We keep losing ground investigation jobs in back gardens, farmyards and behind houses, because the big test trucks can't get in. I want a small tracked ground-testing rig that one person walks behind. It has to do both common soundings: pushing a cone into the soil with 100 kN (EN ISO 22476-1, 36 mm rods, 20 mm/s), and driving one with a 63.5 kg hammer falling 750 mm (EN ISO 22476-2, 32 mm rods). Rods are 1 m long and each should go down in one stroke. We go to 25 m, where the string weighs 160 kg, and it must come back out with 120 kN if it sticks. Depth, force and blows should be logged without anyone writing them down.

It must pass a 1.25 m gate. For the road it has to pack down to 3 m long and 1.7 m high, and weigh no more than 1,300 kg with the tools it carries. It drives itself up 15 degree trailer ramps at 2 km/h or better, and puts no more than 40 kPa on a wet lawn. Expect rain, mud, hosing down, and an operator who leans his full weight on the controls. There's no mains power on site. Anyone near the rods must be able to stop it.

We'll build about 40 a year. To sell at the price I have in mind, it can't cost us more than €35,000 to make, bought parts included. You know the shop: steel fabrication with a small machine shop. The lathe takes a metre between centres, and there's no money for patterns or dies.

**Design reasoning**

**Holding down 100 kN**

The rig may weigh 1.3 t, or 13 kN, and has to push with 100. Ballast would mean another 9 t, so the ground itself must hold the machine. I put two screw anchors beside the rods, 770 mm apart, each with its own hydraulic drive on a post. The rig's weight takes 7 to 10 kN, which leaves 45 to 47 kN an anchor. I buy anchors rated at 75 kN, because the two won't share evenly.

The anchors pull directly on the part that carries the push cylinders, so the chassis sees only a small part of the thrust. That part, the mast foot, is a welded box beam of S355: 12 mm plates above and below, 8 mm webs, 150 wide and 83 high. The cylinders lift it at 145 mm from the middle and the anchors hold it at 385, so it bends with 50 kN × 0.24 m = 12 kNm. The weakest section is at the 70 mm hole for a cylinder's sleeve, with about 185 MPa.

Pulling is the opposite case. The rods stand 1.74 m ahead of the rear jack and the front jacks 1.92 m, so 120 kN puts 54 kN on each front jack, and 57 with the rig's own weight. Three jacks stand firm on any ground; a fourth would only rock. A 60 mm bore needs 202 bar for 57 kN. The check valve on each jack holds that, and is rated at 350; the relief at 210 only limits lifting. The feet are 150 mm across and press with 3.2 MPa, so on soil they stand on timber. Each swivels 12 degrees on a ball, so a slope doesn't bend its rod.

**Cylinders that are also the mast**

A single ram can't stand on the rod axis, where the string is. I could build a mast with rails and a carriage, and put rams beside it. The cost limit decides against that: two cylinders can be the mast. Their piston rods stand fixed in the foot, and the barrels travel, joined by a crossbar below and a tie plate above. The stroke is 1,250 mm, which leaves 250 to thread on a 1 m rod.

Bore 80 and rod 45 give an annulus of 3,436 mm² each, so 100 kN takes 146 bar. Pushing puts the piston rods in tension; the M20 screw at each end, with 245 mm², carries 50 kN at 204 MPa. Pulling compresses them with 62 kN each, the carriage's weight included. The string always pulls towards the foot, so a rod buckles like a strut pinned at both ends: π²EI/L² over 1,340 mm is about 230 kN. At 20 mm/s the pair takes 8.2 L/min.

The barrels are 1,473 mm long, too long for our lathe. I buy tube honed to size, saw it, and weld it to a short turned neck that holds the gland. The neck's seat is finished to size after welding. The piston's seal stays in the tube, clear of that weld. The crossbar is milled from S355. Counting only the metal above the load cell's pocket, it sees just under 200 MPa in a full pull.

**Lifting the hammer, and letting go**

A chain with dogs needs a tall frame and a release that wears. Instead a 20 mm rod rises from the hammer through the head, between a grooved wheel and a sprung roller. One bought 160 cm³ hydraulic motor turns the wheel. A relieved sector then lets the rod go, so the hammer falls free. About 278 degrees of rim lift it 702 mm, and the sprung roller follows the rod for 24 mm more at each end, which makes 750.

The spring presses with 3.4 kN. On a flat rim with friction of 0.15 that grips with 0.5 kN, less than the hammer's 0.62 kN, and it would slip. A 40 degree groove wedges the rod: 3.4 / sin 20° × 0.15 = 1.5 kN. Lifting takes 0.62 kN × 0.145 m = 90 Nm; the motor makes 204 Nm at 80 bar before losses. At 22 blows a minute the rod is free for about half a second, and the hammer is down again in 0.43.

The blows mustn't pass through the cylinders. A hand latch ties the anvil to the crossbar for pushing. Opened, it lets the anvil ride on the rod through 240 mm, enough for a 200 mm count.

**Folding over the engine**

Upright the rig is about 2.8 m high even with the carriage right down. A mast that folds flat over a 480 mm hinge would hit the engine, whose top is at 990. Raising the hinge by about 400 mm would clear it, but needs towers on the chassis to carry the hinge load. Folding by 72 degrees leaves the head at 1,521 mm, which is low enough, so the hinge stays low.

A stock 80/50 × 300 ram tilts the mast. Raising it takes roughly 3 kNm; the ram gives more than 15 at 170 bar on its shortest lever, 183 mm. Holding sizes it: during a full pull the front jacks turn the foot with 114 × 0.45 − 120 × 0.27 = 19 kNm. On a lever of 222 mm that is 85 kN, or 170 bar. Its holding valve is set to 230 and the ram is rated at 250.

**Driving, power and housings**

Bought rubber tracks 180 wide run on wheel motors of 315 cm³, rated at 400 Nm. A 15 degree ramp needs about 220 Nm a side, and about 300 with rolling drag. A 12 kW petrol engine turns two pump sections of 14 L/min each; at 210 bar they deliver 9.8 kW. Electric drive would need a battery for a day's work, and there is no mains to charge it.

The chassis, track frames and housings are sawn tube and laser-cut or folded plate, welded, because 40 a year won't pay for castings. Rollers, axles, glands and pistons are turned. The side housings carry rods in drilled aluminium racks, and the rods come out through the rear lids. The rear desk is stainless, since hands and boots would soon strip paint.

Four hoses hang in a loop from the left post to the carriage. Its radius is 80 mm; the compact hose may bend to 75. The sensor cables hang beside them. A draw wire on the anvil gives depth, a ring load cell gives thrust, and a switch beside the wheel counts blows. All go to a recorder on a swinging arm. Stop buttons sit on the left cabinet, the left post and the lever guard.

Assembly starts with the welded chassis, then tracks, rear jack, tilt ram, housings and engine. The mast foot is pinned on complete, then come the carriage, front jacks and recorder. For service, the idler forks unscrew to free their bearings, and a 150 mm opening lets a hand clean the oil tank.

**Against the brief**

- Push 100 kN at 20 mm/s: not shown yet. At its relief of 150 bar the machine gives 103.1 × 0.95 + 2.5 = 100.4 kN, too close on a guessed friction, so the relief is to be set against the load cell. The ground is another matter: 45 kN on a 200 mm anchor plate is about 1.5 MPa, so soft soil will give less, and the buyer has still to say how much will do there. With one extension an anchor's plate would sit only about 0.4 m deep, where hardly any ground would hold that. So each anchor has three, for 0.4 + 2 × 0.75 = 1.9 m, and the six lie in the left rack. But the drive's peak of 1.2 kNm sets an anchor for only about 40 kN, by the usual 33 kN per kNm. A stronger drive or more anchors must be worked out, then tested.
- Pull 120 kN, with a 160 kg string: not shown until measured. With their relief for pulling at 120 bar the cylinders would give 120.6 kN. I allow 5% of that for friction in the seals, and the carriage and hammer take some 2.5 kN, which would leave 112, about 7% too little. So the relief is at 129 bar, for 129.7 × 0.95 − 2.5 = 120.7 kN, and is set on the rig against a measured pull of 120. The jacks' check valves hold the full 120. The pull also goes through the polyurethane buffer under the anvil's head, at 14 MPa, which is to be tested.
- 63.5 kg falling 750 mm: met by design; mass and drop to be measured. A greasy rod could slip once friction falls below about 0.06; if it does, the head needs a wiper.
- 1 m rods in one stroke: met, 1,250 mm.
- Gate 1.25 m: met, 1,109 mm over the tread plates.
- Packed size: met, 1.52 m high of 1.7 and about 2.6 m long of 3, or 2.8 with the starter rod left in its clamp.
- Mass 1,300 kg: estimated at 1,020 to 1,160 with three 1 m rods and the six anchor extensions aboard, and up to 1,250 with the racks full; to be weighed. Beside the extensions they take 16 rods, so nine of a 25 m string must travel apart, if the buyer agrees.
- Ground pressure 40 kPa: about 34 at 1,160 kg and 36 with full racks, driven fully folded; to be confirmed with the mass. These are means: a centre of gravity 30 mm off the tracks' middle brings one end to 40, and with full racks about 15 mm is enough, so its place must be worked out.
- 2 km/h: met, 40 turns a minute × 0.936 m = 2.2 km/h. The 15 degree ramp is met on torque and still to be driven.
- Logging: the sensors and the recorder are there; its electronics and software are to be tested. Stops: met, with one at the levers and one on the post beside the rods.
- Rain, mud and hosing: to be tested, since the engine bay is open. An operator's full weight on the rear desk: to be tested too, as the 3 mm cabinet wall behind it may flex. The lever guard fails: 100 kg on its front edge makes about 330 MPa in the 3 mm sheet, over the 235 of its steel, so it needs ribs.
- €35,000: not costed; the parts list must be priced before release. The cylinders as mast, the stock ram and the plate construction serve it.

The main weak spot is tipping. Upright, the rig would go over forwards at about 7 degrees, and with the mast folded by 23 degrees it would still stand only about 17. Fully folded I estimate 33. So a hinge switch blocks the tracks until the mast is within about 3 degrees of its rest, which costs a full fold at every move. On a slope the front jacks can't catch the rig, because they swing down with the mast and reach the ground only once it is upright. There the rig must face uphill before the mast is raised, so that nearly the whole track stands downhill of its centre of gravity; a gauge on the cover above the tilt lever shows the slope, and a plate below it gives the warning. That relies on the operator, so the hazard stays open: the tilt needs a slope switch to lock it, which isn't in the model yet.

design.py (build123d, millimetres) builds the pieces and their assembly, and ends with product, the parts list, where each made piece names the folder of its shop programs. Its other words: bodies: what moves as one, the first standing still; joins: how the copies of a body hold; joints: a tree, each at 0 in the pose drawn; flexible: thin and springy; stops: copies that meet at the end of a range; loops: pins that close a linkage; couples: gears, screws, belts and cables; springs: their two ends; cables: drawn only; order: each copy with the way it comes from, and how far; show: about six seconds of the product at work; digs: goes into the ground; yearly: how many are made in a year; spec: the ratings, loads, sizes and flows of such a product; drives: what moves each axis; tools: tool points with their payload. Part 1 of 7:

FILE: design.py
"""Tracked static and dynamic penetrometer, 100 kN, with a 63.5 kg hammer. X runs to the mast, Y to the left, Z up."""

from math import atan2, cos, degrees, hypot, pi, radians, sin, sqrt, tan

from build123d import *


SIDES = (-1, 1)  # right, left
PITCH = {3: 0.5, 4: 0.7, 5: 0.8, 6: 1, 8: 1.25, 10: 1.5, 12: 1.75, 16: 2, 20: 2.5, 22: 2.5, 27: 3}
CLEAR = {3: 3.4, 4: 4.5, 5: 5.5, 6: 6.6, 8: 9, 10: 11, 12: 13.5, 16: 17.5, 20: 22}
WELD_PLAY = 0.4  # of a round piece in the plate that it is welded into
RUN_PLAY = 0.1  # of pistons, glands and pins
PRESS, BEARING_FIT = 0.06, 0.01  # of a bush, and of a bearing's rings
SLIP = 0.03  # of a keyed shaft in its hub
CHAMFER, EDGE_BREAK = 0.5, 0.3  # of turned ends, and of the cut edges that a hand meets
CLINCH = {4: (5.4, 7.9, 2), 5: (6.4, 8.7, 2), 6: (8.7, 11, 4)}  # self-clinching nuts: hole, body, height

# Tracks: rubber track 180 x 72 x 39
TRACK_Y, TRACK_W, TRACK_R, CARCASS_R, WHEEL_R = 445, 180, 178, 160, 140
LINK, LINKS, SPROCKET_TEETH = 72, 39, 13
LINK_R = LINK * SPROCKET_TEETH / (2 * pi)
TRACK_SPAN = LINK * (LINKS - SPROCKET_TEETH) / 2
SPROCKET_X = -525
IDLER_X = SPROCKET_X + TRACK_SPAN
SPROCKET_T, SPROCKET_PCD, HUB_D = 20, 180, 150
FRAME_W, FRAME_T, FRAME_REAR, FRAME_FRONT, FRAME_LOW, FRAME_TOP = 160, 6, -320, 475, 112, 268
FRAME_IN, FRAME_LID_T = FRAME_W / 2 - FRAME_T, 4
HATCH_X, HATCH_Z, HATCH_W, HATCH_H, HATCH_T, HATCH_SCREWS = -75, 200, 185, 85, 2, (-78, 78)
HATCH_WINDOW = (68, 37)  # half sizes
ROLLER_D, ROLLER_W, ROLLER_RIM, ROLLER_WAIST, ROLLER_X = 130, 110, 21, 62, (-215, -59, 97)
ROLLER_Z = TRACK_R - WHEEL_R + ROLLER_D / 2
BEARING_6205, BEARING_6004 = (25, 52, 15), (20, 42, 12)
AXLE_SHOULDER, AXLE_D, IDLER_HUB_D, WHEEL_BORE = 31, 31, 70, 46
WHEEL_SEAL = (35, 52, 7)  # DIN 3760 AS: it runs on the spacer outside each bearing, and the wheel is packed with grease
AXLE_PLAY = 1.5  # at each end of an axle in the welded frame: the idler's slides freely, and shims fill it at the rollers
AXLE_END = FRAME_IN - AXLE_PLAY
IDLER_STOP_X, PLUG_WELDS = IDLER_X + 46, [(IDLER_X + x, TRACK_R + 25) for x in (-66, -10)]
BEARING_FACE = AXLE_SHOULDER + BEARING_6205[2]
MOTOR_PLATE_T, TRAVEL_MOTOR_D, TRAVEL_PCD = 15, 120, 160
BULKHEAD_X, BULKHEAD_T, TENSION_BOLT, TENSION_SPACER = 11, 20, 180, 36  # the spacer brings the lock nut behind the hatch
PLUNGER_X, PLUNGER_FLANGE, PLUNGER_D = 90, 15, 32
FORK_X, FORK_BACK_T, FORK_T, FORK_H, FORK_SCREW, FORK_SINK, GUIDE_T, RECOIL = 235, 20, 6, 60, 18, 18, 10, 8
TRACK_SLACK = 40  # with its screw slackened the idler goes back so far, and the track comes off
FORK_OUT = FRAME_IN - GUIDE_T - 2
TRACK_SPRING = dict(wire=13, outer=66, active_coils=6, free_length=147, fitted_length=FORK_X - PLUNGER_X - PLUNGER_FLANGE)

# Chassis
CHASSIS_Y, CHASSIS_T, CHASSIS_LOW, CHASSIS_TOP = 215, 8, 210, 445
REAR_X, REAR_T, REAR_LOW, REAR_TOP, REAR_HALF = -800, 12, 360, 600, 290
CROSS_TUBE, CROSS_X, CROSS_TOP = 80, (-200, 180), 250
OUTRIGGER, OUTRIGGER_T, OUTRIGGER_X, OUTRIGGER_IN, OUTRIGGER_OUT, KEY_HOLE = 40, 3, (-170, 425), 210, 545, 15
TANK_REAR, TANK_FRONT, TANK_TOP, TANK_T, TANK_TOP_T = -110, 380, 436, 3, 5
FILTER_AT, FILLER_AT, STRAINER_AT = (230, 135), (230, -135), (-40, -135)
DRAIN_X, TANK_LID_AT, TANK_LID_D, TANK_LID_PCD, TANK_OPENING, TANK_LID_T = 60, (30, 110), 192, 172, 150, 5
GASKET_T, GASKET_FITTED = 2, 1.7
HINGE_X, HINGE_Z, HINGE_PIN, HINGE_BOSS_D, HINGE_BOSS_L, HINGE_SCREW_R, NOSE_BLEND = 620, 480, 35, 70, 36, 28, 80
BUSH_D, BUSH_L, BUSH_FLANGE, HINGE_PLAY, PIN_HEAD, GREASE_WAY = 44, 16, (58, 3), 1, (72, 8), 4
HINGE_Y, HINGE_FORK = CHASSIS_Y + CHASSIS_T / 2, HINGE_BOSS_L / 2 + BUSH_FLANGE[1] + HINGE_PLAY  # an arm and a cheek straddle each nose, and load it in its own plane
MAST_SWITCH_AT, SWITCH_GAP = (HINGE_X + 21, HINGE_Z - 62), 2  # the hinge arm's tail covers it once the mast is folded by 69 degrees, just over its rest
TILT_BASE_Z, TILT_BEAM, TILT_BEAM_BACK, TILT_LEVER, LEVER_LEAN = 540, (100, 80, 6), 56, 257, 18  # the ram is at the end of its stroke when the mast is upright
TILT_RANGE = 72  # the ram is then closed, and the mast lies on the lowered rest, 20 over the engine
TILT_EYE, FOLDED_EYE = [(HINGE_X + TILT_LEVER * sin(radians(lean)), HINGE_Z + TILT_LEVER * cos(radians(lean))) for lean in (LEVER_LEAN, LEVER_LEAN - TILT_RANGE)]

# Tilt ram: a stock cylinder of the 250 bar series, 80/50 x 300
RAM_BORE = 80  # bore
RAM_ROD = 50  # rod diameter
RAM_CLOSED = 560  # from pin to pin, closed
RAM_TUBE = 100  # tube's outside diameter
RAM_PIN = 35  # pin diameter
RAM_EYE = 70  # eye's or fork's outside diameter
RAM_EYE_W = 40  # width of the eye or fork, along the pin
RAM_SLOT = 0  # gap in the fork (0 = an eye)
RAM_NECK = 44  # from a pin to the shoulder behind it
RAM_BASE = 36  # thickness of the base
RAM_PISTON = 64  # length of the piston
RAM_GLAND = 60  # length of the gland that guides the rod
RAM_PORT = 21  # port thread's outside diameter
RAM_STROKE, LUG_T, LUG_Y, LUG_R = 300, 15, RAM_EYE_W / 2 + 0.5, 38
RAM_PORT_X, RAM_PORT_Z, RAM_PIPE_Z = (RAM_NECK + RAM_BASE + 4, RAM_CLOSED - RAM_NECK - 12 - RAM_GLAND), RAM_TUBE / 2 + 10, 22
TILT_BASE = (FOLDED_EYE[0] - sqrt(RAM_CLOSED**2 - (FOLDED_EYE[1] - TILT_BASE_Z) ** 2), TILT_BASE_Z)
TILT_OPEN = hypot(TILT_EYE[0] - TILT_BASE[0], TILT_EYE[1] - TILT_BASE[1])
TILT_ANGLE = degrees(atan2(TILT_EYE[1] - TILT_BASE[1], TILT_EYE[0] - TILT_BASE[0]))

# Power unit
DECK_T, ENGINE_DECK_T, DECK_FRONT, MOUNT_H, MOUNT_X, MOUNT_Y = 6, 5, -390, 30, (-630, -440), 95
ENGINE_Z = CHASSIS_TOP + ENGINE_DECK_T + MOUNT_H
ENGINE_REAR, ENGINE_FRONT, ENGINE_HALF, ENGINE_TOP, CRANK_Z = -735, -410, 205, 990, 650
BELL_L, BELL_SCREW, PUMP_SCREW, PUMP_L = 90, 52, (36, 48), 160
CAGE_Y, CAGE_W, CAGE_DEPTH, CAGE_H, CAGE_T, CAGE_FLANGE, CAGE_SCREW_Z = -184, 132, 115, 303, 2, 28, (395, 575)
SILENCER_D, SILENCER_OUT, SILENCER_SCREW_Z, EXHAUST_Z = 90, 56, (490, 570), 625
EXHAUST_Y, EXHAUST_D, CUFF_D = -210, 32, 33.2
BELLOWS_X, BELLOWS_L, BELLOWS_D, BELLOWS_FOLDS, BELLOWS_CUFF = -790, 100, 44, 20, 18  # it takes the engine's rocking

# Side housings
HALF_WIDTH, BOX_W, BOX_FRONT, BOX_LOW, BOX_TOP, SHEET_T, CABINET_T = 550, 230, 485, 485, 640, 2, 3
BOX_Y = HALF_WIDTH - BOX_W / 2
BOX_IN_W, BOX_IN_H = BOX_W - 2 * SHEET_T, BOX_TOP - BOX_LOW - SHEET_T - CABINET_T
BOX_MID_Z = BOX_LOW + SHEET_T + BOX_IN_H / 2
RACK_T, RACK_H, RACK_PITCH, RACK_BOLT_Y, RACK_HOLE, RACK_ROWS = 15, 140, 50, 84, 37, (45, 77, 109)  # a rack takes eleven rods; the anchor extensions' sockets fit in its lower and upper rows
RACK_HOLES = [[(RACK_PITCH * (k - (count - 1) / 2), z) for k in range(count)] for count, z in zip((4, 3, 4), RACK_ROWS)]
REAR_RACK_X, STOWED_X, END_WINDOW = -480, REAR_X + 20, (103, 57)  # the tools end just behind the rear lid, and every row is drawn through its window
STOWED_ANCHOR_X, CRADLE_H, CRADLE_AT, PULLER_AT, WEDGES_AT = -220, 104, (45, 300), (-40, 66), (150, 60)
LID_KNOBS, LID_KNOB_X = [(y, s * 66) for y in (-92, -31, 31, 92) for s in SIDES], BOX_FRONT - 22
GRIP, GRIP_T, GRIP_SCREW = (110, 56, 18), 1.5, 36
CABINET_FRONT, BODY_TOP, CABINET_INNER = -305, 950, {-1: 320, 1: 260}
COVER_SCREW_X, COVER_SCREW_Z, COVER_LIP, LIP_SCREW_X, OVERHANG = (-778, -327), (685, 905), 32, (-690, -400), 25
SLOPE, WEDGE_FRONT, STRAP_AT, STRAP_T, TREAD_T, TREAD_EDGE = 15, 440, (63, 707), 6, 3, 12
WEDGE_TOP = BODY_TOP - 5
SLOPE_L = (WEDGE_FRONT - CABINET_FRONT) / cos(radians(SLOPE))
BATTERY, BATTERY_X, HOLD_X, HOLD_EDGE, STRAP_W, FUSE_BOX_X, FUSE_SCREW = (207, 175, 190), -470, 124, 12, 30, -700, 62
STRAP_HALF = BATTERY[0] / 2 + 2.5
KEY_AT, THROTTLE_AT, LAMP_Y, LAMP_Z, STOP_AT = (-495, 895), (-385, 880), -505, (852, 828, 785, 752), (-675, 430)
HARNESS_AT = (-700, 800)
LEVEL_AT, LEVEL, LEVEL_SCREW, WARNING_AT = (-735, 500), (110, 24, 24), 48, (450, 900)  # the slope gauge on the left cover, above the tilt lever, and the warning below it
DESK_Y, DESK_W, DESK_LOW, DESK_TOP, DESK_L, DESK_T = 405, 200, 685, 850, 310, 4
SPOOL_PITCH, REAR_VALVE_Z, REAR_VALVE_SCREW, LEVER_OUT = 38, 745, (70, 43), 100  # the levers have 30 degrees of room each way
REAR_SPOOLS = [SPOOL_PITCH * (k - 1.5) for k in range(4)]  # rear jack, right track, left track, tilt
EXTINGUISHER_AT, EXTINGUISHER_D, EXTINGUISHER_SCREW = (-555, -430), 95, 70
REST_X, REST_SOCKET, REST_POST, REST_BAR_Z, REST_BAR, REST_SCREW = -780, 45, 40, 865, (20, 50), 15
REST_BOSS_T, REST_KNOB_Z, REST_FOOT_Z, REST_DROP = 8, 1000, 935, 232
REST_BAR_X, REST_BAR_MID = REST_X + (REST_SOCKET + REST_BAR[0]) / 2, REST_BAR_Z + REST_BAR[1] / 2
REST_PLATE, REST_PLATE_T, REST_PAD_T, REST_PAD_Z = (140, 110), 6, 8, 1340
REST_SLOPE = 90 - TILT_RANGE
REST_TOP = REST_PAD_Z - (REST_PLATE_T + REST_PAD_T) / cos(radians(REST_SLOPE))

# Jacks
JACK_D, JACK_L, JACK_Z, JACK_MOUNT_T = 76, 600, 340, 12
JACK_BORE, JACK_ROD, JACK_THREAD, JACK_GLAND, JACK_PISTON, JACK_FLANGE = 60, 35, 68, 80, 50, 10
JACK_SEAT, JACK_SEAT_L = 62.4, 100  # the gland's seat is wider than the piston's seal and runs on past the port
JACK_UP, JACK_DOWN = 260, 140
JACK_X, JACK_Y = 1070, 275
REAR_JACK_X = REAR_X - JACK_D / 2 - JACK_MOUNT_T
JACK_MOUNT_Z, JACK_BOLTS = 453, (50, 50)
JACK_PORT_Z, JACK_PIPE_R, JACK_PIPE_D, JACK_PIPE_WALL, JACK_LOOP_Z = 88, 31, 10, 1.5, 680
JACK_CLIP_Z, CLIP_W, CLIP_T = (255, 585, 585), 9, 0.8
PORT_BOSS_D, PORT_BOSS_H, PORT_HOLE = 24, 10, 18
FOOT_D, FOOT_BOSS_D, FOOT_H = 150, 70, 52
BALL_NECK, BALL_NECK_TOP, BALL_FILLET = 26, 24, 3  # each foot swivels on a ball at the end of its rod
BALL_D, BALL_Z, FOOT_SOCKET, FOOT_POCKET, FOOT_TILT = 34.8, 32, 35, (16, 18), 12  # the pocket under the ball holds grease
FOOT_RING, FOOT_RING_Z, FOOT_GROOVE = 2.5, BALL_Z + 8, 3  # snap ring DIN 7993 B 35
JACK_PISTON_Z = JACK_Z + JACK_GLAND + JACK_DOWN
JACK_SKIRT = (45, JACK_Z + JACK_L - JACK_PISTON_Z - JACK_PISTON - JACK_UP)  # bore and length
PISTON_SOCKET, BORING_STOCK, LEAD_IN = 20, 0.8, (4, 1.2)  # seals slide on over a cone so long and so high
WIPER_GROOVE, GLAND_MOUTH = (8, 5), (5, 2)  # over the rod's diameter, and length: the wiper's lip stands in an open mouth

# Mast foot
MAST_X, COLUMN_Y = 890, 145
BEAM_HALF_W, BEAM_HALF_L, BEAM_LOW, BEAM_TOP, BEAM_T, WEB_T = 75, 466, 412, 495, 12, 8
BEAM_END_BACK, RIB_T, LAP_H = 85, 15, 27  # lugs and hinge arms lap over and under the beam
PAD_T, ARM_T, ARM_LAP, END_T = 15, 10, -20, 6
PAD_X = JACK_X - MAST_X - JACK_D / 2 - JACK_MOUNT_T - PAD_T
SLEEVE_D, SLEEVE_LOW, SLEEVE_TOP, ROD_SEAT_Z = 70, 402, 605, 535
ROD_GUIDE_D, ROD_GUIDE_BORE, WIPER_D, WIPER_T, WIPER_LIP = 60, 37, 52, 4, 3  # it passes 36 mm rods to EN ISO 22476-1
JAW_X, JAW_T, JAW_BOSS, JAW_PIN, JAW_R, JAW_THROW, JAW_BITE, JAW_OPEN = 50, 20, 20, 16, 32, 6, 0.04, 180
JAW_Z = BEAM_TOP + JAW_BOSS + 0.2
POST, POST_WALL, POST_Y, POST_TOP, POST_CAP_T = 60, 5, 255, {-1: 1395, 1: 1434}, 12
CONDUIT_D, WEB_CABLE_Y = 24, 90
FRONT_VALVE_Z, FRONT_VALVE_SCREW, FRONT_PORT_X = 454, (184, 16), (24, 58)
FRONT_SECTIONS = [SPOOL_PITCH * k for k in range(-4, 5)]  # right jack, anchor and feed; inlet; push; hammer; left feed, anchor and jack
FRONT_SPOOLS = FRONT_SECTIONS[:3] + FRONT_SECTIONS[4:]
VALVE_BODY, SPOOL_END, GAUGE_X = (80, 34), 125, 36  # depth and half height
ROOF_HALF, ROOF_T, ROOF_Z, ROOF_FRONT, ROOF_LIP = 172, 3, 91, 225, (28, 16)  # the work levers lie forward under this guard, over 130 from all that the carriage carries
ROOF_SCREWS, ROOF_STOP = [(58, s * 133) for s in SIDES], (200, FRONT_SECTIONS[3])  # the stop button stands beside the push lever
SENSOR_X, ENCODER_X, SENSOR_Y, SENSOR_SCREW = 15, -10, 78, 42
SENSORS_AT = [(SENSOR_X, -SENSOR_Y), (ENCODER_X, SENSOR_Y)]
DRAW_WIRE, WIRE_HOLE, WIRE_END_L = (-30, 63), 12, 12  # the depth encoder's wire passes through the crossbar to the anvil, and so follows the rod in both tests
BRACKET_BOLTS, BRACKET_GLAND, STATION_X = [(s * 15, -12) for s in SIDES], (0, 12), 110
LOOP_X, LOOP_Y, LOOP_SKEW, LOOP_LOW, BRACKET_T = (-238, -82), (62, 78, 94, 110), 36, 815, 5
LOOP_R = hypot(LOOP_X[1] - LOOP_X[0], LOOP_SKEW) / 2  # 80: the loop is of compact DN6 hose to EN 857, which may bend to 75
LOOP_BLOCK, LOOP_BLOCK_SCREWS = (-253, -195, 48, 192), [(-222, 62), (-222, 150)]

# Anchor heads, parked behind the foot's end plates
SLIDER_H, SLIDER_T, SLIDER_IN, SLIDER_ENDS, ANCHOR_STROKE = 130, 12, 38, (-115, 112), 760
SLIDER_Z = BEAM_TOP + SLIDER_H / 2
RAIL_W, RAIL_T, RAIL_LOW, RAIL_TOP, RAIL_PLAY = 50, 10, BEAM_TOP + 3, POST_TOP[-1] - POST_CAP_T, 0.2  # the rails stand out from the post, so that the rollers take the torque 147 apart
CHEEK_IN, CHEEK_T, CHEEK_NOTCH = POST / 2 + RAIL_W + 1, 12, 33
FOLLOWER_D, FOLLOWER_W, FOLLOWER_STUD, FOLLOWER_Z = 32, 14, 12, 48  # cam followers KRV 32
FOLLOWER_OUT = RAIL_T / 2 + RAIL_PLAY + FOLLOWER_D / 2
GEARBOX, GEARBOX_SCREW, GEARBOX_SINK, ANCHOR_X = 160, (67, 50), 21, -33
SPINDLE_D, CROWN_D, CROWN_H, DRIVE_PIN, DRIVE_PIN_Z = 66, 140, 60, 14, SLIDER_H / 2 + 15
STOP_NOTCH, STOP_SPACER = (20, 22), (8.4, 13, 10)
STOP_SCREW_Z = BEAM_TOP + SLIDER_H + ANCHOR_STROKE - STOP_NOTCH[1] + STOP_SPACER[1] / 2
ANCHOR_Y = POST_Y + SLIDER_IN + SLIDER_T + GEARBOX / 2
TAPER_SLEEVE_D, TAPER = 76, (54, 66, 60)  # small end, large end, length: here two wedges grip an anchor that stops short
MODULE, PINION_TEETH, RACK_BAR, RACK_L, RACK_BACK, RACK_SINK, FEED_SCREW = 2.5, 22, 25, 850, POST / 2 + 6, 10, 36
RACK_Z, RACK_SCREWS = SLIDER_Z + 48 * pi * MODULE, [(RACK_BACK + 10, z) for z in (-360, -120, 120, 360)]
PINION_R = MODULE * PINION_TEETH / 2
PINION_X, PINION_OUT = RACK_BACK + RACK_BAR - MODULE + PINION_R + 0.3, 19.5  # the 0.3 outlasts the guide's play

PUSH_DOWN, PUSH_UP = 580, 670
BARREL_D, BARREL_TOP, CAP_T = 100, 2810, 10
BORE, ROD_D, GLAND_H, GLAND_LIP, PISTON_H, PISTON_NOSE = 80, 45, 110, 5, 100, 42
GLAND_SEAT, GLAND_SEAT_L, PISTON_PLAY = 82.4, 126, 0.4  # the seat is wider than the piston's seal and runs on past the port
NECK_L, BARREL_MOUTH = 132, [(BORE + 0.8, 0), (BORE, 8)]  # the tube is too long for the lathe, so the gland's seat is a neck that is welded on
ROD_LEAD_IN = (4, 0.45)  # the long rods' cones are ground, and no higher than the wheel takes
GUIDE_RING, GUIDE_RING_AT = (2.5, 10), 20  # depth and width of their grooves, each side of the seal
BAR_W, BAR_HALF_L, BAR_LOW, BAR_H, BAR_CORNER = 120, 212, 1200, 75, 12
RETAINER_T, RETAINER_BOLT, RETAINER_THREAD = 15, 45, 24
BAR_TOP, BARREL_Z = BAR_LOW + BAR_H, BAR_LOW + GLAND_LIP + NECK_L
PISTON_Z = BAR_LOW + GLAND_H + PUSH_UP
PISTON_SEAL_Z = PISTON_Z + (PISTON_H + PISTON_NOSE) / 2
PORT_D, PORT_Z = 16.7, (1322, 2760)  # G 3/8
GUIDE_D, GUIDE_Y, GUIDE_SEAT = 20, 75, 20
STOP_COLLAR, STOP_COLLAR_Z = (32, 14), 2940
EXTENSION_D, EXTENSION_SEAM, TIE_Z, TIE_T, TIE_W = 90, 95, 3030, 15, 110
HEAD_RIGHT, HEAD_LEFT, HEAD_W, HEAD_H, HEAD_T, HEAD_SCREW_Z, LEG_W, LEG_T = -260, 310, 120, 136, 5, 55, 90, 12
HEAD_STRIP_W, END_COVER_T, END_SCREW = 24, 2, 32
HEAD_STRIP_Y = (HEAD_RIGHT + HEAD_T + HEAD_STRIP_W / 2, HEAD_LEFT - HEAD_T - HEAD_STRIP_W / 2)
LIFT_Y, LIFT_Z, LIFT_RIM_R, LIFT_T, LIFT_HUB = 148, 3235, 147, 30, 25
LIFT_GROOVE, LIFT_ROOT_R, LIFT_RELIEF_R, LIFT_DISH_R, LIFT_DISH = 40, 135, 132, (45, 120), 18
LIFT_FLANK, LIFT_UNDERCUT = 11, 7.5  # the flanks are hollow, so that they lie close to the rod; an undercut twice so wide keeps their wedge as they wear
LIFT_PILOT, LIFT_BOLT_Y = 82.55, 53.2  # SAE A two-bolt flange
LIFT_SHAFT, LIFT_KEY = 25, (8, 3.3)  # keyway to DIN 6885
LIFT_PORT, LIFT_VALVE = (56, 80), (130, 44, 36)
PINCH_D, PINCH_W, PINCH_FORK, PINCH_BACK, PINCH_STUB, PINCH_TRAVEL = 70, 28, (48, 75, 44), -100, 12, 2
SPRING_WALL_Y, PRELOAD_SCREW_L, PRELOAD_SCREW_Z = -200, 30, 30  # with its seat back on the wall the spring drops in free; two screws, run home, then load it
SPRING_SEAT_Y, SPRING_GUIDE = SPRING_WALL_Y + PRELOAD_SCREW_L, (17, 25, 60)  # a sleeve centres the spring on its bolt
PINCH_SPRING = dict(wire=8.5, outer=43, active_coils=4, free_length=80.5, fitted_length=PINCH_BACK - SPRING_SEAT_Y)
PINCH_GROOVE = (10.5, 1.5)  # radius and depth: it fits the rod, which spreads the spring's force
HAMMER_D, HAMMER_H, DROP = 160, 386, 750  # 63.5 kg with its rod, to EN ISO 22476-2
CUSHION, CUSHION_FITTED, ROD_DISC, HAMMER_CAP, HAMMER_CAP_PCD = (24, 56, 16), 15, (60, 15), (110, 15), 86
GUIDE_GROOVE = (GUIDE_D + 1, HAMMER_D / 2 - GUIDE_Y + (GUIDE_D + 1) / 2)  # width and depth
HAMMER_POCKET = 2 * CUSHION_FITTED + ROD_DISC[1]
HAMMER_ROD_D, HAMMER_ROD_TOP = 20, 3360
ROD_BUSH = (22, 28)  # in it the rod can lean after the roller, and still falls free
PINCH_GAP, PINCH_LOCK, PINCH_TAKE_UP = 2, 8.5, 2  # the gap under the pinch bolt's head sets the drop: 1.3 gives 741, 2.9 gives 760; the bolt is backed out to take up wear
LIFT_R = LIFT_Y - HAMMER_ROD_D / 2 * sin(radians(LIFT_GROOVE / 2))
LIFT_ARC = degrees((DROP - 2 * sqrt(2 * LIFT_R * PINCH_GAP)) / LIFT_R)  # the roller follows the rod through the gap at both ends of the rim
PINCH_THROAT = PINCH_D / 2 + 5
PINCH_AXLE_D, PINCH_BORE = 15, 37
PINCH_SLEEVE = (25, 29.8)  # collar and length: it has 0.2 of room in the fork, and props its arms while the axle is pressed in
PINCH_EYE = PINCH_AXLE_D - 0.02  # P7
PINCH_Y = -(HAMMER_ROD_D + PINCH_D) / 2
ANVIL_HEAD, ANVIL_SHANK, ANVIL_FOOT, ANVIL_NECK, ANVIL_SOCKET = 40, 56, 29, 42, 25
ANVIL_FLOAT, BUFFER = 240, (60, 120, 15)  # unlatched, the anvil rides down on the rod through a whole count of 200
CELL_D, CELL_H, CELL_SEAT, CELL_SCREW_Z = 100, 25, 10.5, 6.5
LATCH_T, LATCH_R, LATCH_PIVOT, LATCH_OPEN, LATCH_SCREW, LATCH_THREAD, LATCH_RING = 15, 45, (42, 60), 80, (12, 30), 19, (11.7, 24, 16)
CELL_Z, LATCH_Z = BAR_LOW + CELL_SEAT - CELL_H, BAR_LOW - LATCH_SCREW[1]
ANVIL_LOW = LATCH_Z - 1 - ANVIL_FOOT
HAMMER_Z = BAR_TOP + BUFFER[2] + ANVIL_HEAD
HAMMER_ROD_Z, HAMMER_RISE = HAMMER_Z + HAMMER_H - CUSHION_FITTED, STOP_COLLAR_Z - HAMMER_Z - HAMMER_H
GUARD_H, GUARD_T, GUARD_OUT, GUARD_FACE, GUARD_FLANGE, GUARD_BOLT_Y, GUARD_BOLT_Z = 1275, 1.5, 105, 46, 182, 204, (1537, 2271)
GUARD_SLOT, GUARD_SLOT_PITCH, GUARD_ROWS, GUARD_EAR, GUARD_LUG_T = (70, 8), 78, 15, 215, 15
FLOOR_T, FLOOR_LIP, FLOOR_SCREW = 3, 38, (26, 22)
FLOAT_SWITCH_X, FLOAT_SWITCH_L = -89, (42, 12)  # it sees the anvil's head in the last 18 of its float
RISER_OUT, RISER_Y, CLAMP_FOOT_T = 88, (128, 142, 156, 168), 2  # two pipes to the hammer motor, one to the barrel's top, and the blow counter's cable
BRIDGE_T, BRIDGE_Z = 20, 2510
MANIFOLD_SCREW_Y, MANIFOLD_Z = (55, 190), 1255

# Recorder on its arm; its depth lies along the arm's x
ARM_ANGLE, ARM_W, ARM_H, ARM_L, ARM_CRANK = 25, 36, 20, 135, (85, 25)
PIVOT_D, THRUST_T, DISC_SPRING, DISC_FITTED = 25, 2, (25.4, 50, 2), 2.35
PIVOT_L, PIVOT_THREAD = THRUST_T + ARM_H + DISC_FITTED, 18
RECORDER_NEAR, RECORDER_W, RECORDER_H, RECORDER_Z, RECORDER_DEPTH, HOOD_DEPTH, HOOD_FACE = 105, 215, 276, 1352, 90, 75, 120
CARRIER_T, CARRIER_SCREW = 6, (80, 75)
RECORDER_BACK = ARM_CRANK[0] + ARM_W / 2 + CARRIER_T
RECORDER_Y = -RECORDER_NEAR - RECORDER_W / 2
BOARD, BOARD_HOLES, BOARD_PLUG_Y, DISPLAY_HOLES, STANDOFF, PLUG_SCREW = (120, 90, 1.6), (55, 40), 36, (44, 32), 8, 42
HOOD_LAP, HOOD_PLAY, RIM_W, FOAM_T, FOAM_FITTED, PANE, KEYS_AT, SOCKET_Y, PANEL_HOLE = 15, 0.5, 12, 4, 2.8, (104, 78, 2), (75, 22), 76, 16.2
HOOD_FRONT, HOOD_W, HOOD_H = RECORDER_DEPTH + HOOD_DEPTH, RECORDER_W + 2 * HOOD_PLAY, RECORDER_H + 2 * HOOD_PLAY
TOGGLE_X, TOGGLE_SCREW, CATCH_X = 35, 14, 92
KEY_PLUG, DISPLAY_PLUG, CONE_PLUG, USB_PLUG = (-30, 36), (20, 36), (38, -36), (-10, 45)  # on the board; the USB port opens over its edge

# Sounding tools
SOUNDING_D, SOUNDING_L, STARTER_L, CONE_D, CONE_H, CONE_Z = 32, 1000, 600, 51, 80, 5
STUD, STUD_L, STUD_TAP, FLATS, FLATS_AT = 22, 60, 35, 27, (50, 80)
CPT_D, CPT_BORE, CPT_THREAD, CPT_STEM, CPT_SOCKET, CPT_CONE = 36, 16, 27, 30, 35, (35.7, 200)  # to EN ISO 22476-1
PULLER_L, PULLER_DEPTH, PUSH_CAP = 80, 60, (50, 66)
PUSH_HEAD_H = PUSH_CAP[1] + PULLER_DEPTH
CABLE_SLOT = (8, 52)  # its width, and how far it runs on above the rod's shoulder
ANCHOR_L, ANCHOR_STEP, HELIX_D, HELIX_PITCH, SOCKET_D, SOCKET_PIN = 400, 750, 200, 70, 48, 30
EXTENSION_L = ANCHOR_STEP + 2 * SOCKET_PIN - 2

X, Y, Z = Vector(1, 0, 0), Vector(0, 1, 0), Vector(0, 0, 1)
UP = (Align.CENTER, Align.CENTER, Align.MIN)
DOWN = (Align.CENTER, Align.CENTER, Align.MAX)


# ---------------------------------------------------------------- features


def at(x, y, z, way=Z, across=None):
    """A place whose z axis points along way."""
    way = Vector(way)
    return Plane((x, y, z), across or (Y if abs(way.X) > 0.9 else X), way).location


def corners(a, b):
    return [(i * a, j * b) for i in SIDES for j in SIDES]


def ring_of(count, d, start=0):
    return [(d / 2 * cos(radians(start + 360 * k / count)), d / 2 * sin(radians(start + 360 * k / count))) for k in range(count)]


def outline(plane, points):
    """A closed outline; a point (x, y, r) is a rounded corner."""
    if sum(a[0] * b[1] - a[1] * b[0] for a, b in zip(points, points[1:] + points[:1])) < 0:
        points = points[::-1]
    with BuildSketch(plane) as sketch:
        Polygon(*[p[:2] for p in points], align=None)
        for x, y, r in (p for p in points if len(p) > 2):
            fillet(sketch.vertices().sort_by_distance((x, y, 0))[0], r)
    return sketch.sketch


def panel(plane, x0, y0, x1, y1, r=0):
    return outline(plane, [(x, y, r) if r else (x, y) for x, y in ((x0, y0), (x1, y0), (x1, y1), (x0, y1))])


def folded(plane, points, t, r):
    """The section of sheet t thick, bent at radius r. The points follow one face; the metal lies to their left."""
    ways = [(Vector(b) - Vector(a)).normalized() for a, b in zip(points, points[1:])]
    near, far = [], []
    for point, a, b in zip(points, ways[:1] + ways, ways + ways[-1:]):
        turn = a.cross(b).Z
        other = Vector(point) + Z.cross(a + b) * (t / (1 + a.dot(b)))
        bent = abs(turn) > 1e-6
        near.append((*point, r + t if turn > 0 else r) if bent else point)
        far.append((other.X, other.Y, r if turn > 0 else r + t) if bent else (other.X, other.Y))
    return outline(plane, near + far[::-1])


def hollow_section(plane, w, h, wall):
    with BuildSketch(plane) as sketch:
        RectangleRounded(w, h, 2 * wall)
        RectangleRounded(w - 2 * wall, h - 2 * wall, wall, mode=Mode.SUBTRACT)
    return sketch.sketch


def turned(points):
    """Revolves (diameter, z) points about Z."""
    revolve(outline(Plane.XZ, [(d / 2, z) for d, z in points]), Axis.Z)


def cut(sketch, reach=3000):
    extrude(sketch, reach, both=True, mode=Mode.SUBTRACT)


def holes(plane, d, points, reach=3000):
    with BuildSketch(plane) as sketch:
        with Locations(*points):
            Circle(d / 2)
    cut(sketch.sketch, reach)


def slots(plane, length, width, points, angle=0, reach=3000):
    with BuildSketch(plane) as sketch:
        with Locations(*points):
            SlotOverall(length, width, rotation=angle)
    cut(sketch.sketch, reach)


def bosses(d, length, *places, mode=Mode.ADD):
    with Locations(*places):
        Cylinder(d / 2, length, align=UP, mode=mode)


def pockets(d, depth, *places):
    with Locations(*places):
        Cylinder(d / 2, depth, align=DOWN, mode=Mode.SUBTRACT)


def tapped(d, depth, *places, drilled=0):
    """Blind threads: the core hole goes three pitches deeper, or as deep as drilled, and ends in the drill's point."""
    core, floor = d - PITCH[d], drilled or depth + 3 * PITCH[d]
    with BuildPart() as hole:
        turned([(0, 0), (d, 0), (d, -depth), (core, -depth), (core, -floor), (0, -floor - core / 2 * tan(radians(20)))])
    with Locations(*places):
        add(hole.part, mode=Mode.SUBTRACT)


def block(x0, x1, y0, y1, z0, z1, r=0):
    extrude(panel(Plane.XY.offset(z0), x0, y0, x1, y1, r), z1 - z0)


def hexagon(flats, z0, height, mode=Mode.ADD):
    with BuildSketch(Plane.XY.offset(z0)) as sketch:
        RegularPolygon(flats / 2, 6, major_radius=False)
    extrude(sketch.sketch, height, mode=mode)


# ---------------------------------------------------------------- standard parts

HEXAGON = {6: (10, 4, 5.2), 8: (13, 5.3, 6.8), 10: (16, 6.4, 8.4), 12: (18, 7.5, 10.8), 16: (24, 10, 14.8), 20: (30, 12.5, 18)}
CAP_HEAD = {4: (7, 3), 5: (8.5, 4), 6: (10, 5), 8: (13, 6), 10: (16, 8), 12: (18, 10), 16: (24, 14), 20: (30, 17)}
BUTTON_HEAD = {3: (5.7, 1.65, 2), 4: (7.6, 2.2, 2.5), 5: (9.5, 2.75, 3), 6: (10.5, 3.3, 4), 8: (14, 4.4, 5)}


def shank(d, length):
    turned([(0, 0), (d, 0), (d, 0.6 - length), (d - 1.2, -length), (0, -length)])


def make_hex_bolt(d, length):
    with BuildPart() as bolt:
        hexagon(HEXAGON[d][0], 0, HEXAGON[d][1])
        shank(d, length)
    return bolt.part


def make_cap_screw(d, length):
    head, key = CAP_HEAD[d]
    with BuildPart() as screw:
        turned([(0, 0), (head, 0), (head, 0.9 * d), (head - 0.2 * d, d), (0, d)])
        hexagon(key, 0.45 * d, d, Mode.SUBTRACT)
        shank(d, length)
    return screw.part


def make_button_screw(d, length):
    head, high, key = BUTTON_HEAD[d]
    with BuildPart() as screw:
        turned([(0, 0), (head, 0), (head, 0.15 * high), (0.85 * head, 0.55 * high), (0.5 * head, high), (0, high)])
        hexagon(key, 0.4 * high, high, Mode.SUBTRACT)
        shank(d, length)
    return screw.part


def make_sunk_screw(d, length):
    with BuildPart() as screw:
        turned([(0, 0), (2.24 * d, 0), (d, -0.62 * d), (d, 0.8 - length), (d - 1.6, -length), (0, -length)])
        hexagon(5 * d / 8, -0.44 * d, d, Mode.SUBTRACT)
    return screw.part


def make_shoulder_screw():
    d, length = LATCH_SCREW
    with BuildPart() as screw:
        turned([(0, -16), (9, -16), (10, -15.5), (10, -3), (7.9, -3), (7.9, 0), (d, 0), (d, length), (18, length), (18, length + 8), (0, length + 8)])
        hexagon(6, length + 3, 6, Mode.SUBTRACT)
    return screw.part


def make_nut(d, thin=False):
    with BuildPart() as nut:
        hexagon(HEXAGON[d][0], 0, d / 2 if thin else HEXAGON[d][2])
        holes(Plane.XY, d, [(0, 0)])
    return nut.part


def make_drain_plug():
    with BuildPart() as plug:
        turned([(0, -12), (13, -12), (14, -11.5), (14, 0), (19, 0), (19, 3), (0, 3)])
        hexagon(6, -4, 8, Mode.SUBTRACT)
    return plug.part


def make_disc_spring():
    """At three quarters of its travel."""
    bore, outside, t = DISC_SPRING
    with BuildPart() as spring:
        turned([(outside, 0), (outside, t), (bore, DISC_FITTED), (bore, DISC_FITTED - t)])
    return spring.part


def make_ring(bore, outside, length):
    """Washers, bushes, bearing rings, plain seals, and coil springs at their fitted length."""
    with BuildPart() as ring:
        turned([(bore, 0), (outside, 0), (outside, length), (bore, length)])
    return ring.part


def make_inner_ring(bearing):
    return make_ring(bearing[0], bearing[0] + 0.32 * (bearing[1] - bearing[0]), bearing[2])


def make_outer_ring(bearing):
    return make_ring(bearing[0] + 0.32 * (bearing[1] - bearing[0]) + 0.2, *bearing[1:])


def make_spring(spring):
    return make_ring(spring["outer"] - 2 * spring["wire"], spring["outer"], spring["fitted_length"])


def make_o_ring(bore, cord):
    with BuildPart() as ring:
        Torus((bore + cord) / 2, cord / 2)
    return ring.part


def make_rod_seal(rod):
    """With its lips as they stand before fitting."""
    with BuildPart() as seal:
        turned([(rod + 0.6, 0), (rod + 9.4, 0), (rod + 11.2, 5.7), (rod + 10, 7), (rod + 7, 7), (rod + 5, 4), (rod + 3, 7), (rod, 7), (rod - 1.2, 5.7)])
    return seal.part


def make_wiper(rod):
    """Its lip, at z = 0, is the first thing that the rod meets."""
    outside, seat, top = rod + WIPER_GROOVE[0], GLAND_MOUTH[1], GLAND_MOUTH[1] + WIPER_GROOVE[1]
    with BuildPart() as wiper:
        turned([(rod - 1.2, 0.6), (rod + 0.4, 0), (rod + 3.6, seat), (outside, seat), (outside, top), (rod + 1, top), (rod + 1, seat + 1.5)])
    return wiper.part


def make_wheel_seal():
    """The dust lip is at z = 0; both lips stand as before fitting."""
    d, outside, wide = WHEEL_SEAL
    with BuildPart() as seal:
        turned([(d - 0.4, 0.8), (d + 3, 0), (outside, 0), (outside + 0.2, 1), (outside + 0.2, wide - 1), (outside - 1, wide), (outside - 4, wide), (outside - 4, 2), (d + 5, 2), (d + 5, wide - 0.5), (d + 2, wide - 0.5), (d - 1, 5), (d + 3, 2)])
    return seal.part


def make_grease_nipple():
    with BuildPart() as nipple:
        shank(6, 5.5)
        hexagon(7, 0, 3)
        turned([(0, 3), (6, 3), (5, 4.5), (5, 6), (6.5, 7), (6.5, 8), (3.2, 10.5), (0, 10.5)])
    return nipple.part


def proximity_switch(inside, outside):
    """M12 x 1, with its lock nut on the wall at z = 0."""
    bosses(12, inside + outside, at(0, 0, -inside))
    hexagon(17, 0, 4)


def make_piston_seal(bore):
    with BuildPart() as seal:
        turned([(bore - 12, 0.4), (bore - 2, 0.4), (bore + 1.8, 3), (bore + 1.8, 6), (bore - 2, 8.6), (bore - 12, 8.6)])
    return seal.part


def make_clinch_nut(d):
    hole, body, high = CLINCH[d]
    with BuildPart() as nut:
        turned([(d, -0.9), (hole, -0.9), (hole, 0), (body, 0), (body, high), (d, high)])
    return nut.part


def make_spring_pin(d, length):
    with BuildPart() as pin:
        turned([(0.6 * d, 0), (d - 1, 0), (d + 0.08, 2), (d + 0.08, length - 2), (d - 1, length), (0.6 * d, length)])
        cut(panel(Plane.XY, 0, -0.5, d, 0.5))
    return pin.part


def make_drive_pin():
    """A sprung ball near its tip keeps it in."""
    d, tip, ball = DRIVE_PIN, SPINDLE_D + 8, 3
    with BuildPart() as pin:
        turned([(0, -tip), (d - 4, -tip), (d, 2 - tip), (d, 0), (21, 0), (21, 6), (0, 6)])
        with Locations((d / 2 + 0.65 - ball / 2, 0, -SPINDLE_D - ball / 2)):
            Sphere(ball / 2)
    return pin.part


def make_socket_pin():
    """It lies flush in an anchor's socket, where a sprung ball inside each wall keeps it; a thumb pushes it out."""
    d, half, ball = DRIVE_PIN, SOCKET_D / 2 - 1.5, 3
    with BuildPart() as pin:
        turned([(0, -half), (d - 2, -half), (d, 1 - half), (d, half - 1), (d - 2, half), (0, half)])
        with Locations(*[(d / 2 + 0.65 - ball / 2, 0, s * (SOUNDING_D + 1 - ball) / 2) for s in SIDES]):
            Sphere(ball / 2)
    return pin.part


def make_star_knob(d):
    grip, hub, neck, high = {6: (32, 12, 10, 21), 8: (40, 14, 13, 26)}[d]
    with BuildPart() as knob:
        with BuildSketch(Plane.XY.offset(neck)) as star:
            Circle(grip / 2)
            with PolarLocations(grip * 0.56, 7):
                Circle(grip * 0.15, mode=Mode.SUBTRACT)
            fillet(star.vertices(), grip * 0.06)
        extrude(amount=high - neck)
        with Locations((0, 0, high - grip * 0.9)):
            Sphere(grip * 0.9, mode=Mode.INTERSECT)
        fillet(knob.faces().sort_by(Axis.Z)[-1].edges(), grip * 0.03)
        bosses(hub, neck, at(0, 0, 0))
        shank(d, 2 * d)
    return knob.part


def make_standoff():
    return make_ring(3, 4.2, STANDOFF + SHEET_T)


# ---------------------------------------------------------------- undercarriage


def on_track(run, points):
    """Points (along, outward) at a distance run along the track's pitch line, from its rearmost point over the top."""
    arc = pi * LINK_R
    run = (run + arc / 2) % (LINK * LINKS)
    if run < arc:
        centre, angle = 0, 1.5 * pi - run / LINK_R
    elif run < arc + TRACK_SPAN:
        centre, angle = run - arc, pi / 2
    elif run < 2 * arc + TRACK_SPAN:
        centre, angle = TRACK_SPAN, pi / 2 - (run - arc - TRACK_SPAN) / LINK_R
    else:
        centre, angle = LINK * LINKS - run, -pi / 2
    return [(centre + (LINK_R + v) * cos(angle) + u * sin(angle), (LINK_R + v) * sin(angle) - u * cos(angle)) for u, v in points]


def track_band(z, outer, gap, shift):
    with BuildSketch(Plane.XY.offset(z)) as band:
        with Locations((TRACK_SPAN / 2, 0)):
            SlotCenterToCenter(TRACK_SPAN, 2 * outer)
            SlotCenterToCenter(TRACK_SPAN, 2 * WHEEL_R, mode=Mode.SUBTRACT)
        add([outline(Plane.XY, on_track(k * LINK + shift, gap)) for k in range(LINKS)], mode=Mode.SUBTRACT)
    return band.sketch


def make_track():
    groove, window, lug = [(-10, 11), (10, 11), (18, 31), (-18, 31)], [(-20, -13), (20, -13), (20, 13), (-20, 13)], [(-17, -6), (17, -6), (8, -29), (-8, -29)]
    middle, lug_y, lug_w = 14, 15, 16
    with BuildPart() as track:
        extrude(track_band(middle, TRACK_R, groove, 9), TRACK_W / 2 - middle)
        extrude(track_band(-TRACK_W / 2, TRACK_R, groove, -9), TRACK_W / 2 - middle)
        extrude(track_band(-middle, CARCASS_R, window, 0), 2 * middle)  # the steel cores that the sprocket drives
        with BuildSketch(Plane.XY.offset(lug_y), Plane.XY.offset(-lug_y - lug_w)):
            add([outline(Plane.XY, on_track((k + 0.5) * LINK, lug)) for k in range(LINKS)])
        extrude(amount=lug_w)
    return track.part


def make_sprocket():
    with BuildPart() as sprocket:
        with BuildSketch():
            Circle(WHEEL_R)
            with PolarLocations(WHEEL_R, SPROCKET_TEETH, 180):
                Polygon((-4, -16), (17, -6), (17, 6), (-4, 16), align=None)
        extrude(amount=SPROCKET_T)
        holes(Plane.XY, HUB_D + 0.5, [(0, 0)])
        holes(Plane.XY, CLEAR[10], ring_of(6, SPROCKET_PCD))
    return sprocket.part


def make_travel_motor():
    face = -FRAME_W / 2
    with BuildPart() as motor:
        turned([(0, -215), (100, -215), (TRAVEL_MOTOR_D, -205), (TRAVEL_MOTOR_D, face), (190, face), (190, face + 18), (124, face + 18), (124, -31), (90, -31), (90, 50), (0, 50)])
        pockets(10, 16, *[at(x, y, face, -Z) for x, y in ring_of(6, TRAVEL_PCD)])
    return motor.part


def make_travel_hub():
    face = -SPROCKET_T / 2
    with BuildPart() as hub:
        turned([(90.1, -30.9), (205, -30.9), (205, face), (HUB_D, face), (HUB_D, 58), (HUB_D - 14, 66), (112, 66), (106, 60), (50, 60), (44, 68), (0, 68), (0, 50.1), (90.1, 50.1)])
        pockets(10, 18, *[at(x, y, face) for x, y in ring_of(6, SPROCKET_PCD)])
        bosses(10, 4, *[at(x, y, 66) for x, y in ring_of(8, 124)])
    return hub.part


def make_frame_side():
    with BuildPart() as side:
        with BuildSketch(Plane.XZ):
            add(panel(Plane.XY, FRAME_REAR, FRAME_LOW, FRAME_FRONT, FRAME_TOP))
            with Locations(*[(x, ROLLER_Z) for x in ROLLER_X]):
                Circle(22)
        extrude(amount=FRAME_T / 2, both=True)
        holes(Plane.XZ, CLEAR[12], [(x, ROLLER_Z) for x in ROLLER_X])
        cut(panel(Plane.XZ, HATCH_X - HATCH_WINDOW[0], HATCH_Z - HATCH_WINDOW[1], HATCH_X + HATCH_WINDOW[0], HATCH_Z + HATCH_WINDOW[1], 8))
        holes(Plane.XZ, 6, [(HATCH_X + x, HATCH_Z) for x in HATCH_SCREWS])
        holes(Plane.XZ, 12, PLUG_WELDS)  # for the idler guide
        holes(Plane.XZ, 8, [(IDLER_STOP_X, TRACK_R)])  # a screw keeps the idler in while the track is off
    return side.part


def make_frame_top():
    with BuildPart() as top:
        block(FRAME_REAR, FRAME_FRONT, -FRAME_IN, FRAME_IN, FRAME_TOP - FRAME_LID_T, FRAME_TOP)
        cut(panel(Plane.XY, IDLER_X - WHEEL_R - TRACK_SLACK / 2, -20, FRAME_FRONT + 20, 20, 8))  # for the idler
    return top.part

def make_frame_end():
    with BuildPart() as end:
        extrude(panel(Plane.YZ.offset(FRAME_REAR), -FRAME_IN, FRAME_LOW, FRAME_IN, FRAME_TOP - FRAME_LID_T), FRAME_LID_T)
    return end.part


def make_hatch():
    with BuildPart() as hatch:
        extrude(panel(Plane.XY, -HATCH_W / 2, -HATCH_H / 2, HATCH_W / 2, HATCH_H / 2, 4), HATCH_T)
        holes(Plane.XY, CLEAR[6], [(x, 0) for x in HATCH_SCREWS])
    return hatch.part


def make_motor_plate():
    reach, half = CROSS_X[0] - CROSS_TUBE / 2 - SPROCKET_X, 105
    with BuildPart() as plate:
        extrude(outline(Plane.XY, [(-half, -half, 100), (70, -half, 40), (reach - 100, -54), (reach, -54), (reach, 62), (reach - 100, 62), (70, half, 40), (-half, half, 100)]), MOTOR_PLATE_T)
        holes(Plane.XY, TRAVEL_MOTOR_D + 0.5, [(0, 0)])
        holes(Plane.XY, CLEAR[10], ring_of(6, TRAVEL_PCD))
    return plate.part


def bearing_bore():
    """The inside of a roller or hub, from the top down: a seat for a 6205 and its seal at each end."""
    seat, half = BEARING_6205[1] - BEARING_FIT, ROLLER_W / 2
    return [(seat + 2, half), (seat, half - 1), (seat, AXLE_SHOULDER), (WHEEL_BORE, AXLE_SHOULDER), (WHEEL_BORE, -AXLE_SHOULDER), (seat, -AXLE_SHOULDER), (seat, 1 - half), (seat + 2, -half)]


def make_roller():
    half, inner = ROLLER_W / 2, ROLLER_W / 2 - ROLLER_RIM
    with BuildPart() as roller:
        turned([(ROLLER_D - 4, -half), (ROLLER_D, 2 - half), (ROLLER_D, -inner), (ROLLER_WAIST, -inner), (ROLLER_WAIST, inner), (ROLLER_D, inner), (ROLLER_D, half - 2), (ROLLER_D - 4, half)] + bearing_bore())
    return roller.part


def make_idler_hub():
    half = ROLLER_W / 2
    with BuildPart() as hub:
        turned([(IDLER_HUB_D - 2, -half), (IDLER_HUB_D, 1 - half), (IDLER_HUB_D, half - 1), (IDLER_HUB_D - 2, half)] + bearing_bore())
    return hub.part


def make_idler_disc():
    with BuildPart() as disc:
        Cylinder(WHEEL_R, SPROCKET_T)
        holes(Plane.XY, IDLER_HUB_D + WELD_PLAY, [(0, 0)])
        holes(Plane.XY, 66, ring_of(6, 174))
    return disc.part


def make_axle():
    seat = BEARING_6205[0] + BEARING_FIT
    half = [(AXLE_D, AXLE_SHOULDER), (seat, AXLE_SHOULDER), (seat, AXLE_END - 1), (seat - 2, AXLE_END), (0, AXLE_END)]
    with BuildPart() as axle:
        turned([(d, -z) for d, z in half[::-1]] + half)
        tapped(12, 23, *[at(0, 0, s * AXLE_END, Z * s) for s in SIDES])
    return axle.part


def make_spacer(wall):
    """Backs a bearing's inner ring against the frame or the fork. The seal runs on it; retaining compound seals it to the axle."""
    bore, d, length = BEARING_6205[0] + 0.05, WHEEL_SEAL[0], wall - BEARING_FACE - 0.5
    with BuildPart() as spacer:
        turned([(bore + 1, 0), (d - 2, 0), (d, 1.8), (d, length), (bore, length), (bore, 0.5)])
    return spacer.part


def make_idler_guide():
    gap, end = BEARING_6205[0] / 2 + 0.15, -BEARING_6205[0] / 2 - TRACK_SLACK
    with BuildPart() as guide:
        extrude(outline(Plane.XY, [(-80, -38), (55, -38), (55, -gap - 1), (52, -gap), (end, -gap, 5), (end, gap, 5), (52, gap), (55, gap + 1), (55, 38), (-80, 38)]), GUIDE_T)
    return guide.part


FORK_SCREWS = [(FORK_X + FORK_BACK_T / 2 - IDLER_X, s * FORK_SCREW) for s in SIDES]


def make_fork_leg():
    """It is screwed on, so that the idler's bearings can be changed."""
    half = FORK_H / 2
    with BuildPart() as leg:
        extrude(outline(Plane.XY, [(FORK_X - 4 - IDLER_X, -half), (half, -half, 20), (half, half, 20), (FORK_X - 4 - IDLER_X, half)]), FORK_T)
        holes(Plane.XY, BEARING_6205[0] + 0.3, [(0, 0)])
        with Locations(*[(x, y, FORK_T) for x, y in FORK_SCREWS]):
            CounterSinkHole(CLEAR[8] / 2, FORK_SINK / 2, counter_sink_angle=90)
    return leg.part


def make_fork_back():
    half = FORK_OUT - FORK_T
    with BuildPart() as back:
        Box(2 * half, FORK_H + 12, FORK_BACK_T, align=UP)
        holes(Plane.XY, PLUNGER_D + 0.5, [(0, 0)])
        tapped(8, 17, *[at(x, y, FORK_BACK_T / 2, Vector(x, 0, 0).normalized()) for x, y in corners(half, FORK_SCREW)])
    return back.part


def make_bulkhead():
    with BuildPart() as bulkhead:
        extrude(panel(Plane.XY, -FRAME_IN, -36, FRAME_IN, 66), BULKHEAD_T)
        holes(Plane.XY, 20, [(0, 0)])
    return bulkhead.part


def make_tension_spacer():
    return make_ring(22, 32, TENSION_SPACER)


def make_plunger():
    length, flange = FORK_X + FORK_BACK_T + 3 - PLUNGER_X, TRACK_SPRING["outer"]
    seat, stop = flange - 2 * TRACK_SPRING["wire"] - 0.2, FORK_X - RECOIL - PLUNGER_X
    with BuildPart() as plunger:
        turned([(20.5, -6), (flange, -6), (flange, PLUNGER_FLANGE), (seat, PLUNGER_FLANGE), (seat, PLUNGER_FLANGE + 14), (seat - 1, PLUNGER_FLANGE + 16), (seat - 1, stop), (PLUNGER_D, stop), (PLUNGER_D, length - 1), (PLUNGER_D - 2, length), (0, length), (0, 0), (20.5, 0)])
    return plunger.part


# ---------------------------------------------------------------- chassis


def make_chassis_plate():
    rear, half = REAR_X + REAR_T, CROSS_TUBE / 2 + 0.25
    notches = [p for x in CROSS_X for p in ((x - half, CHASSIS_LOW), (x - half, CROSS_TOP, 8), (x + half, CROSS_TOP, 8), (x + half, CHASSIS_LOW))]
    nose = [(420, CHASSIS_LOW, 60), (HINGE_X + 60, HINGE_Z - 60, 40), (HINGE_X + 60, HINGE_Z + 58, 55), (HINGE_X - 50, HINGE_Z + 58, 40), (HINGE_X - 140, CHASSIS_TOP, NOSE_BLEND)]
    with BuildPart() as plate:
        extrude(outline(Plane.XZ, [(rear, CHASSIS_TOP), (rear, REAR_LOW + 10), (-330, CHASSIS_LOW, 60)] + notches + nose), CHASSIS_T / 2, both=True)
        holes(Plane.XZ, HINGE_BOSS_D + WELD_PLAY, [(HINGE_X, HINGE_Z)])
        holes(Plane.XZ, 12, [MAST_SWITCH_AT])  # M12 x 1
    return plate.part


def make_cross_tube():
    with BuildPart() as tube:
        extrude(hollow_section(Plane.XZ, CROSS_TUBE, CROSS_TUBE, 4), TRACK_Y - FRAME_W / 2, both=True)
    return tube.part


def make_tilt_beam():
    with BuildPart() as beam:
        extrude(hollow_section(Plane.XZ, *TILT_BEAM), CHASSIS_Y, both=True)
    return beam.part


def make_base_lug():
    """It straddles the tilt beam, and is welded to three of its walls."""
    top = CHASSIS_TOP - TILT_BASE_Z
    low, rear, front, r = top - TILT_BEAM[1], -TILT_BEAM_BACK - TILT_BEAM[0] / 2, TILT_BEAM[0] / 2 - TILT_BEAM_BACK, 2 * TILT_BEAM[2]
    with BuildPart() as lug:
        extrude(outline(Plane.XZ, [(rear - 26, low), (rear, low), (rear, top, r), (front, top, r), (front, low), (front + 26, low), (front + 26, top), (LUG_R, -30, 20), (LUG_R, LUG_R, LUG_R - 1), (-22, LUG_R, LUG_R), (rear - 26, top + 10, 20)]), LUG_T / 2, both=True)
        holes(Plane.XZ, RAM_PIN + 0.2, [(0, 0)])
    return lug.part
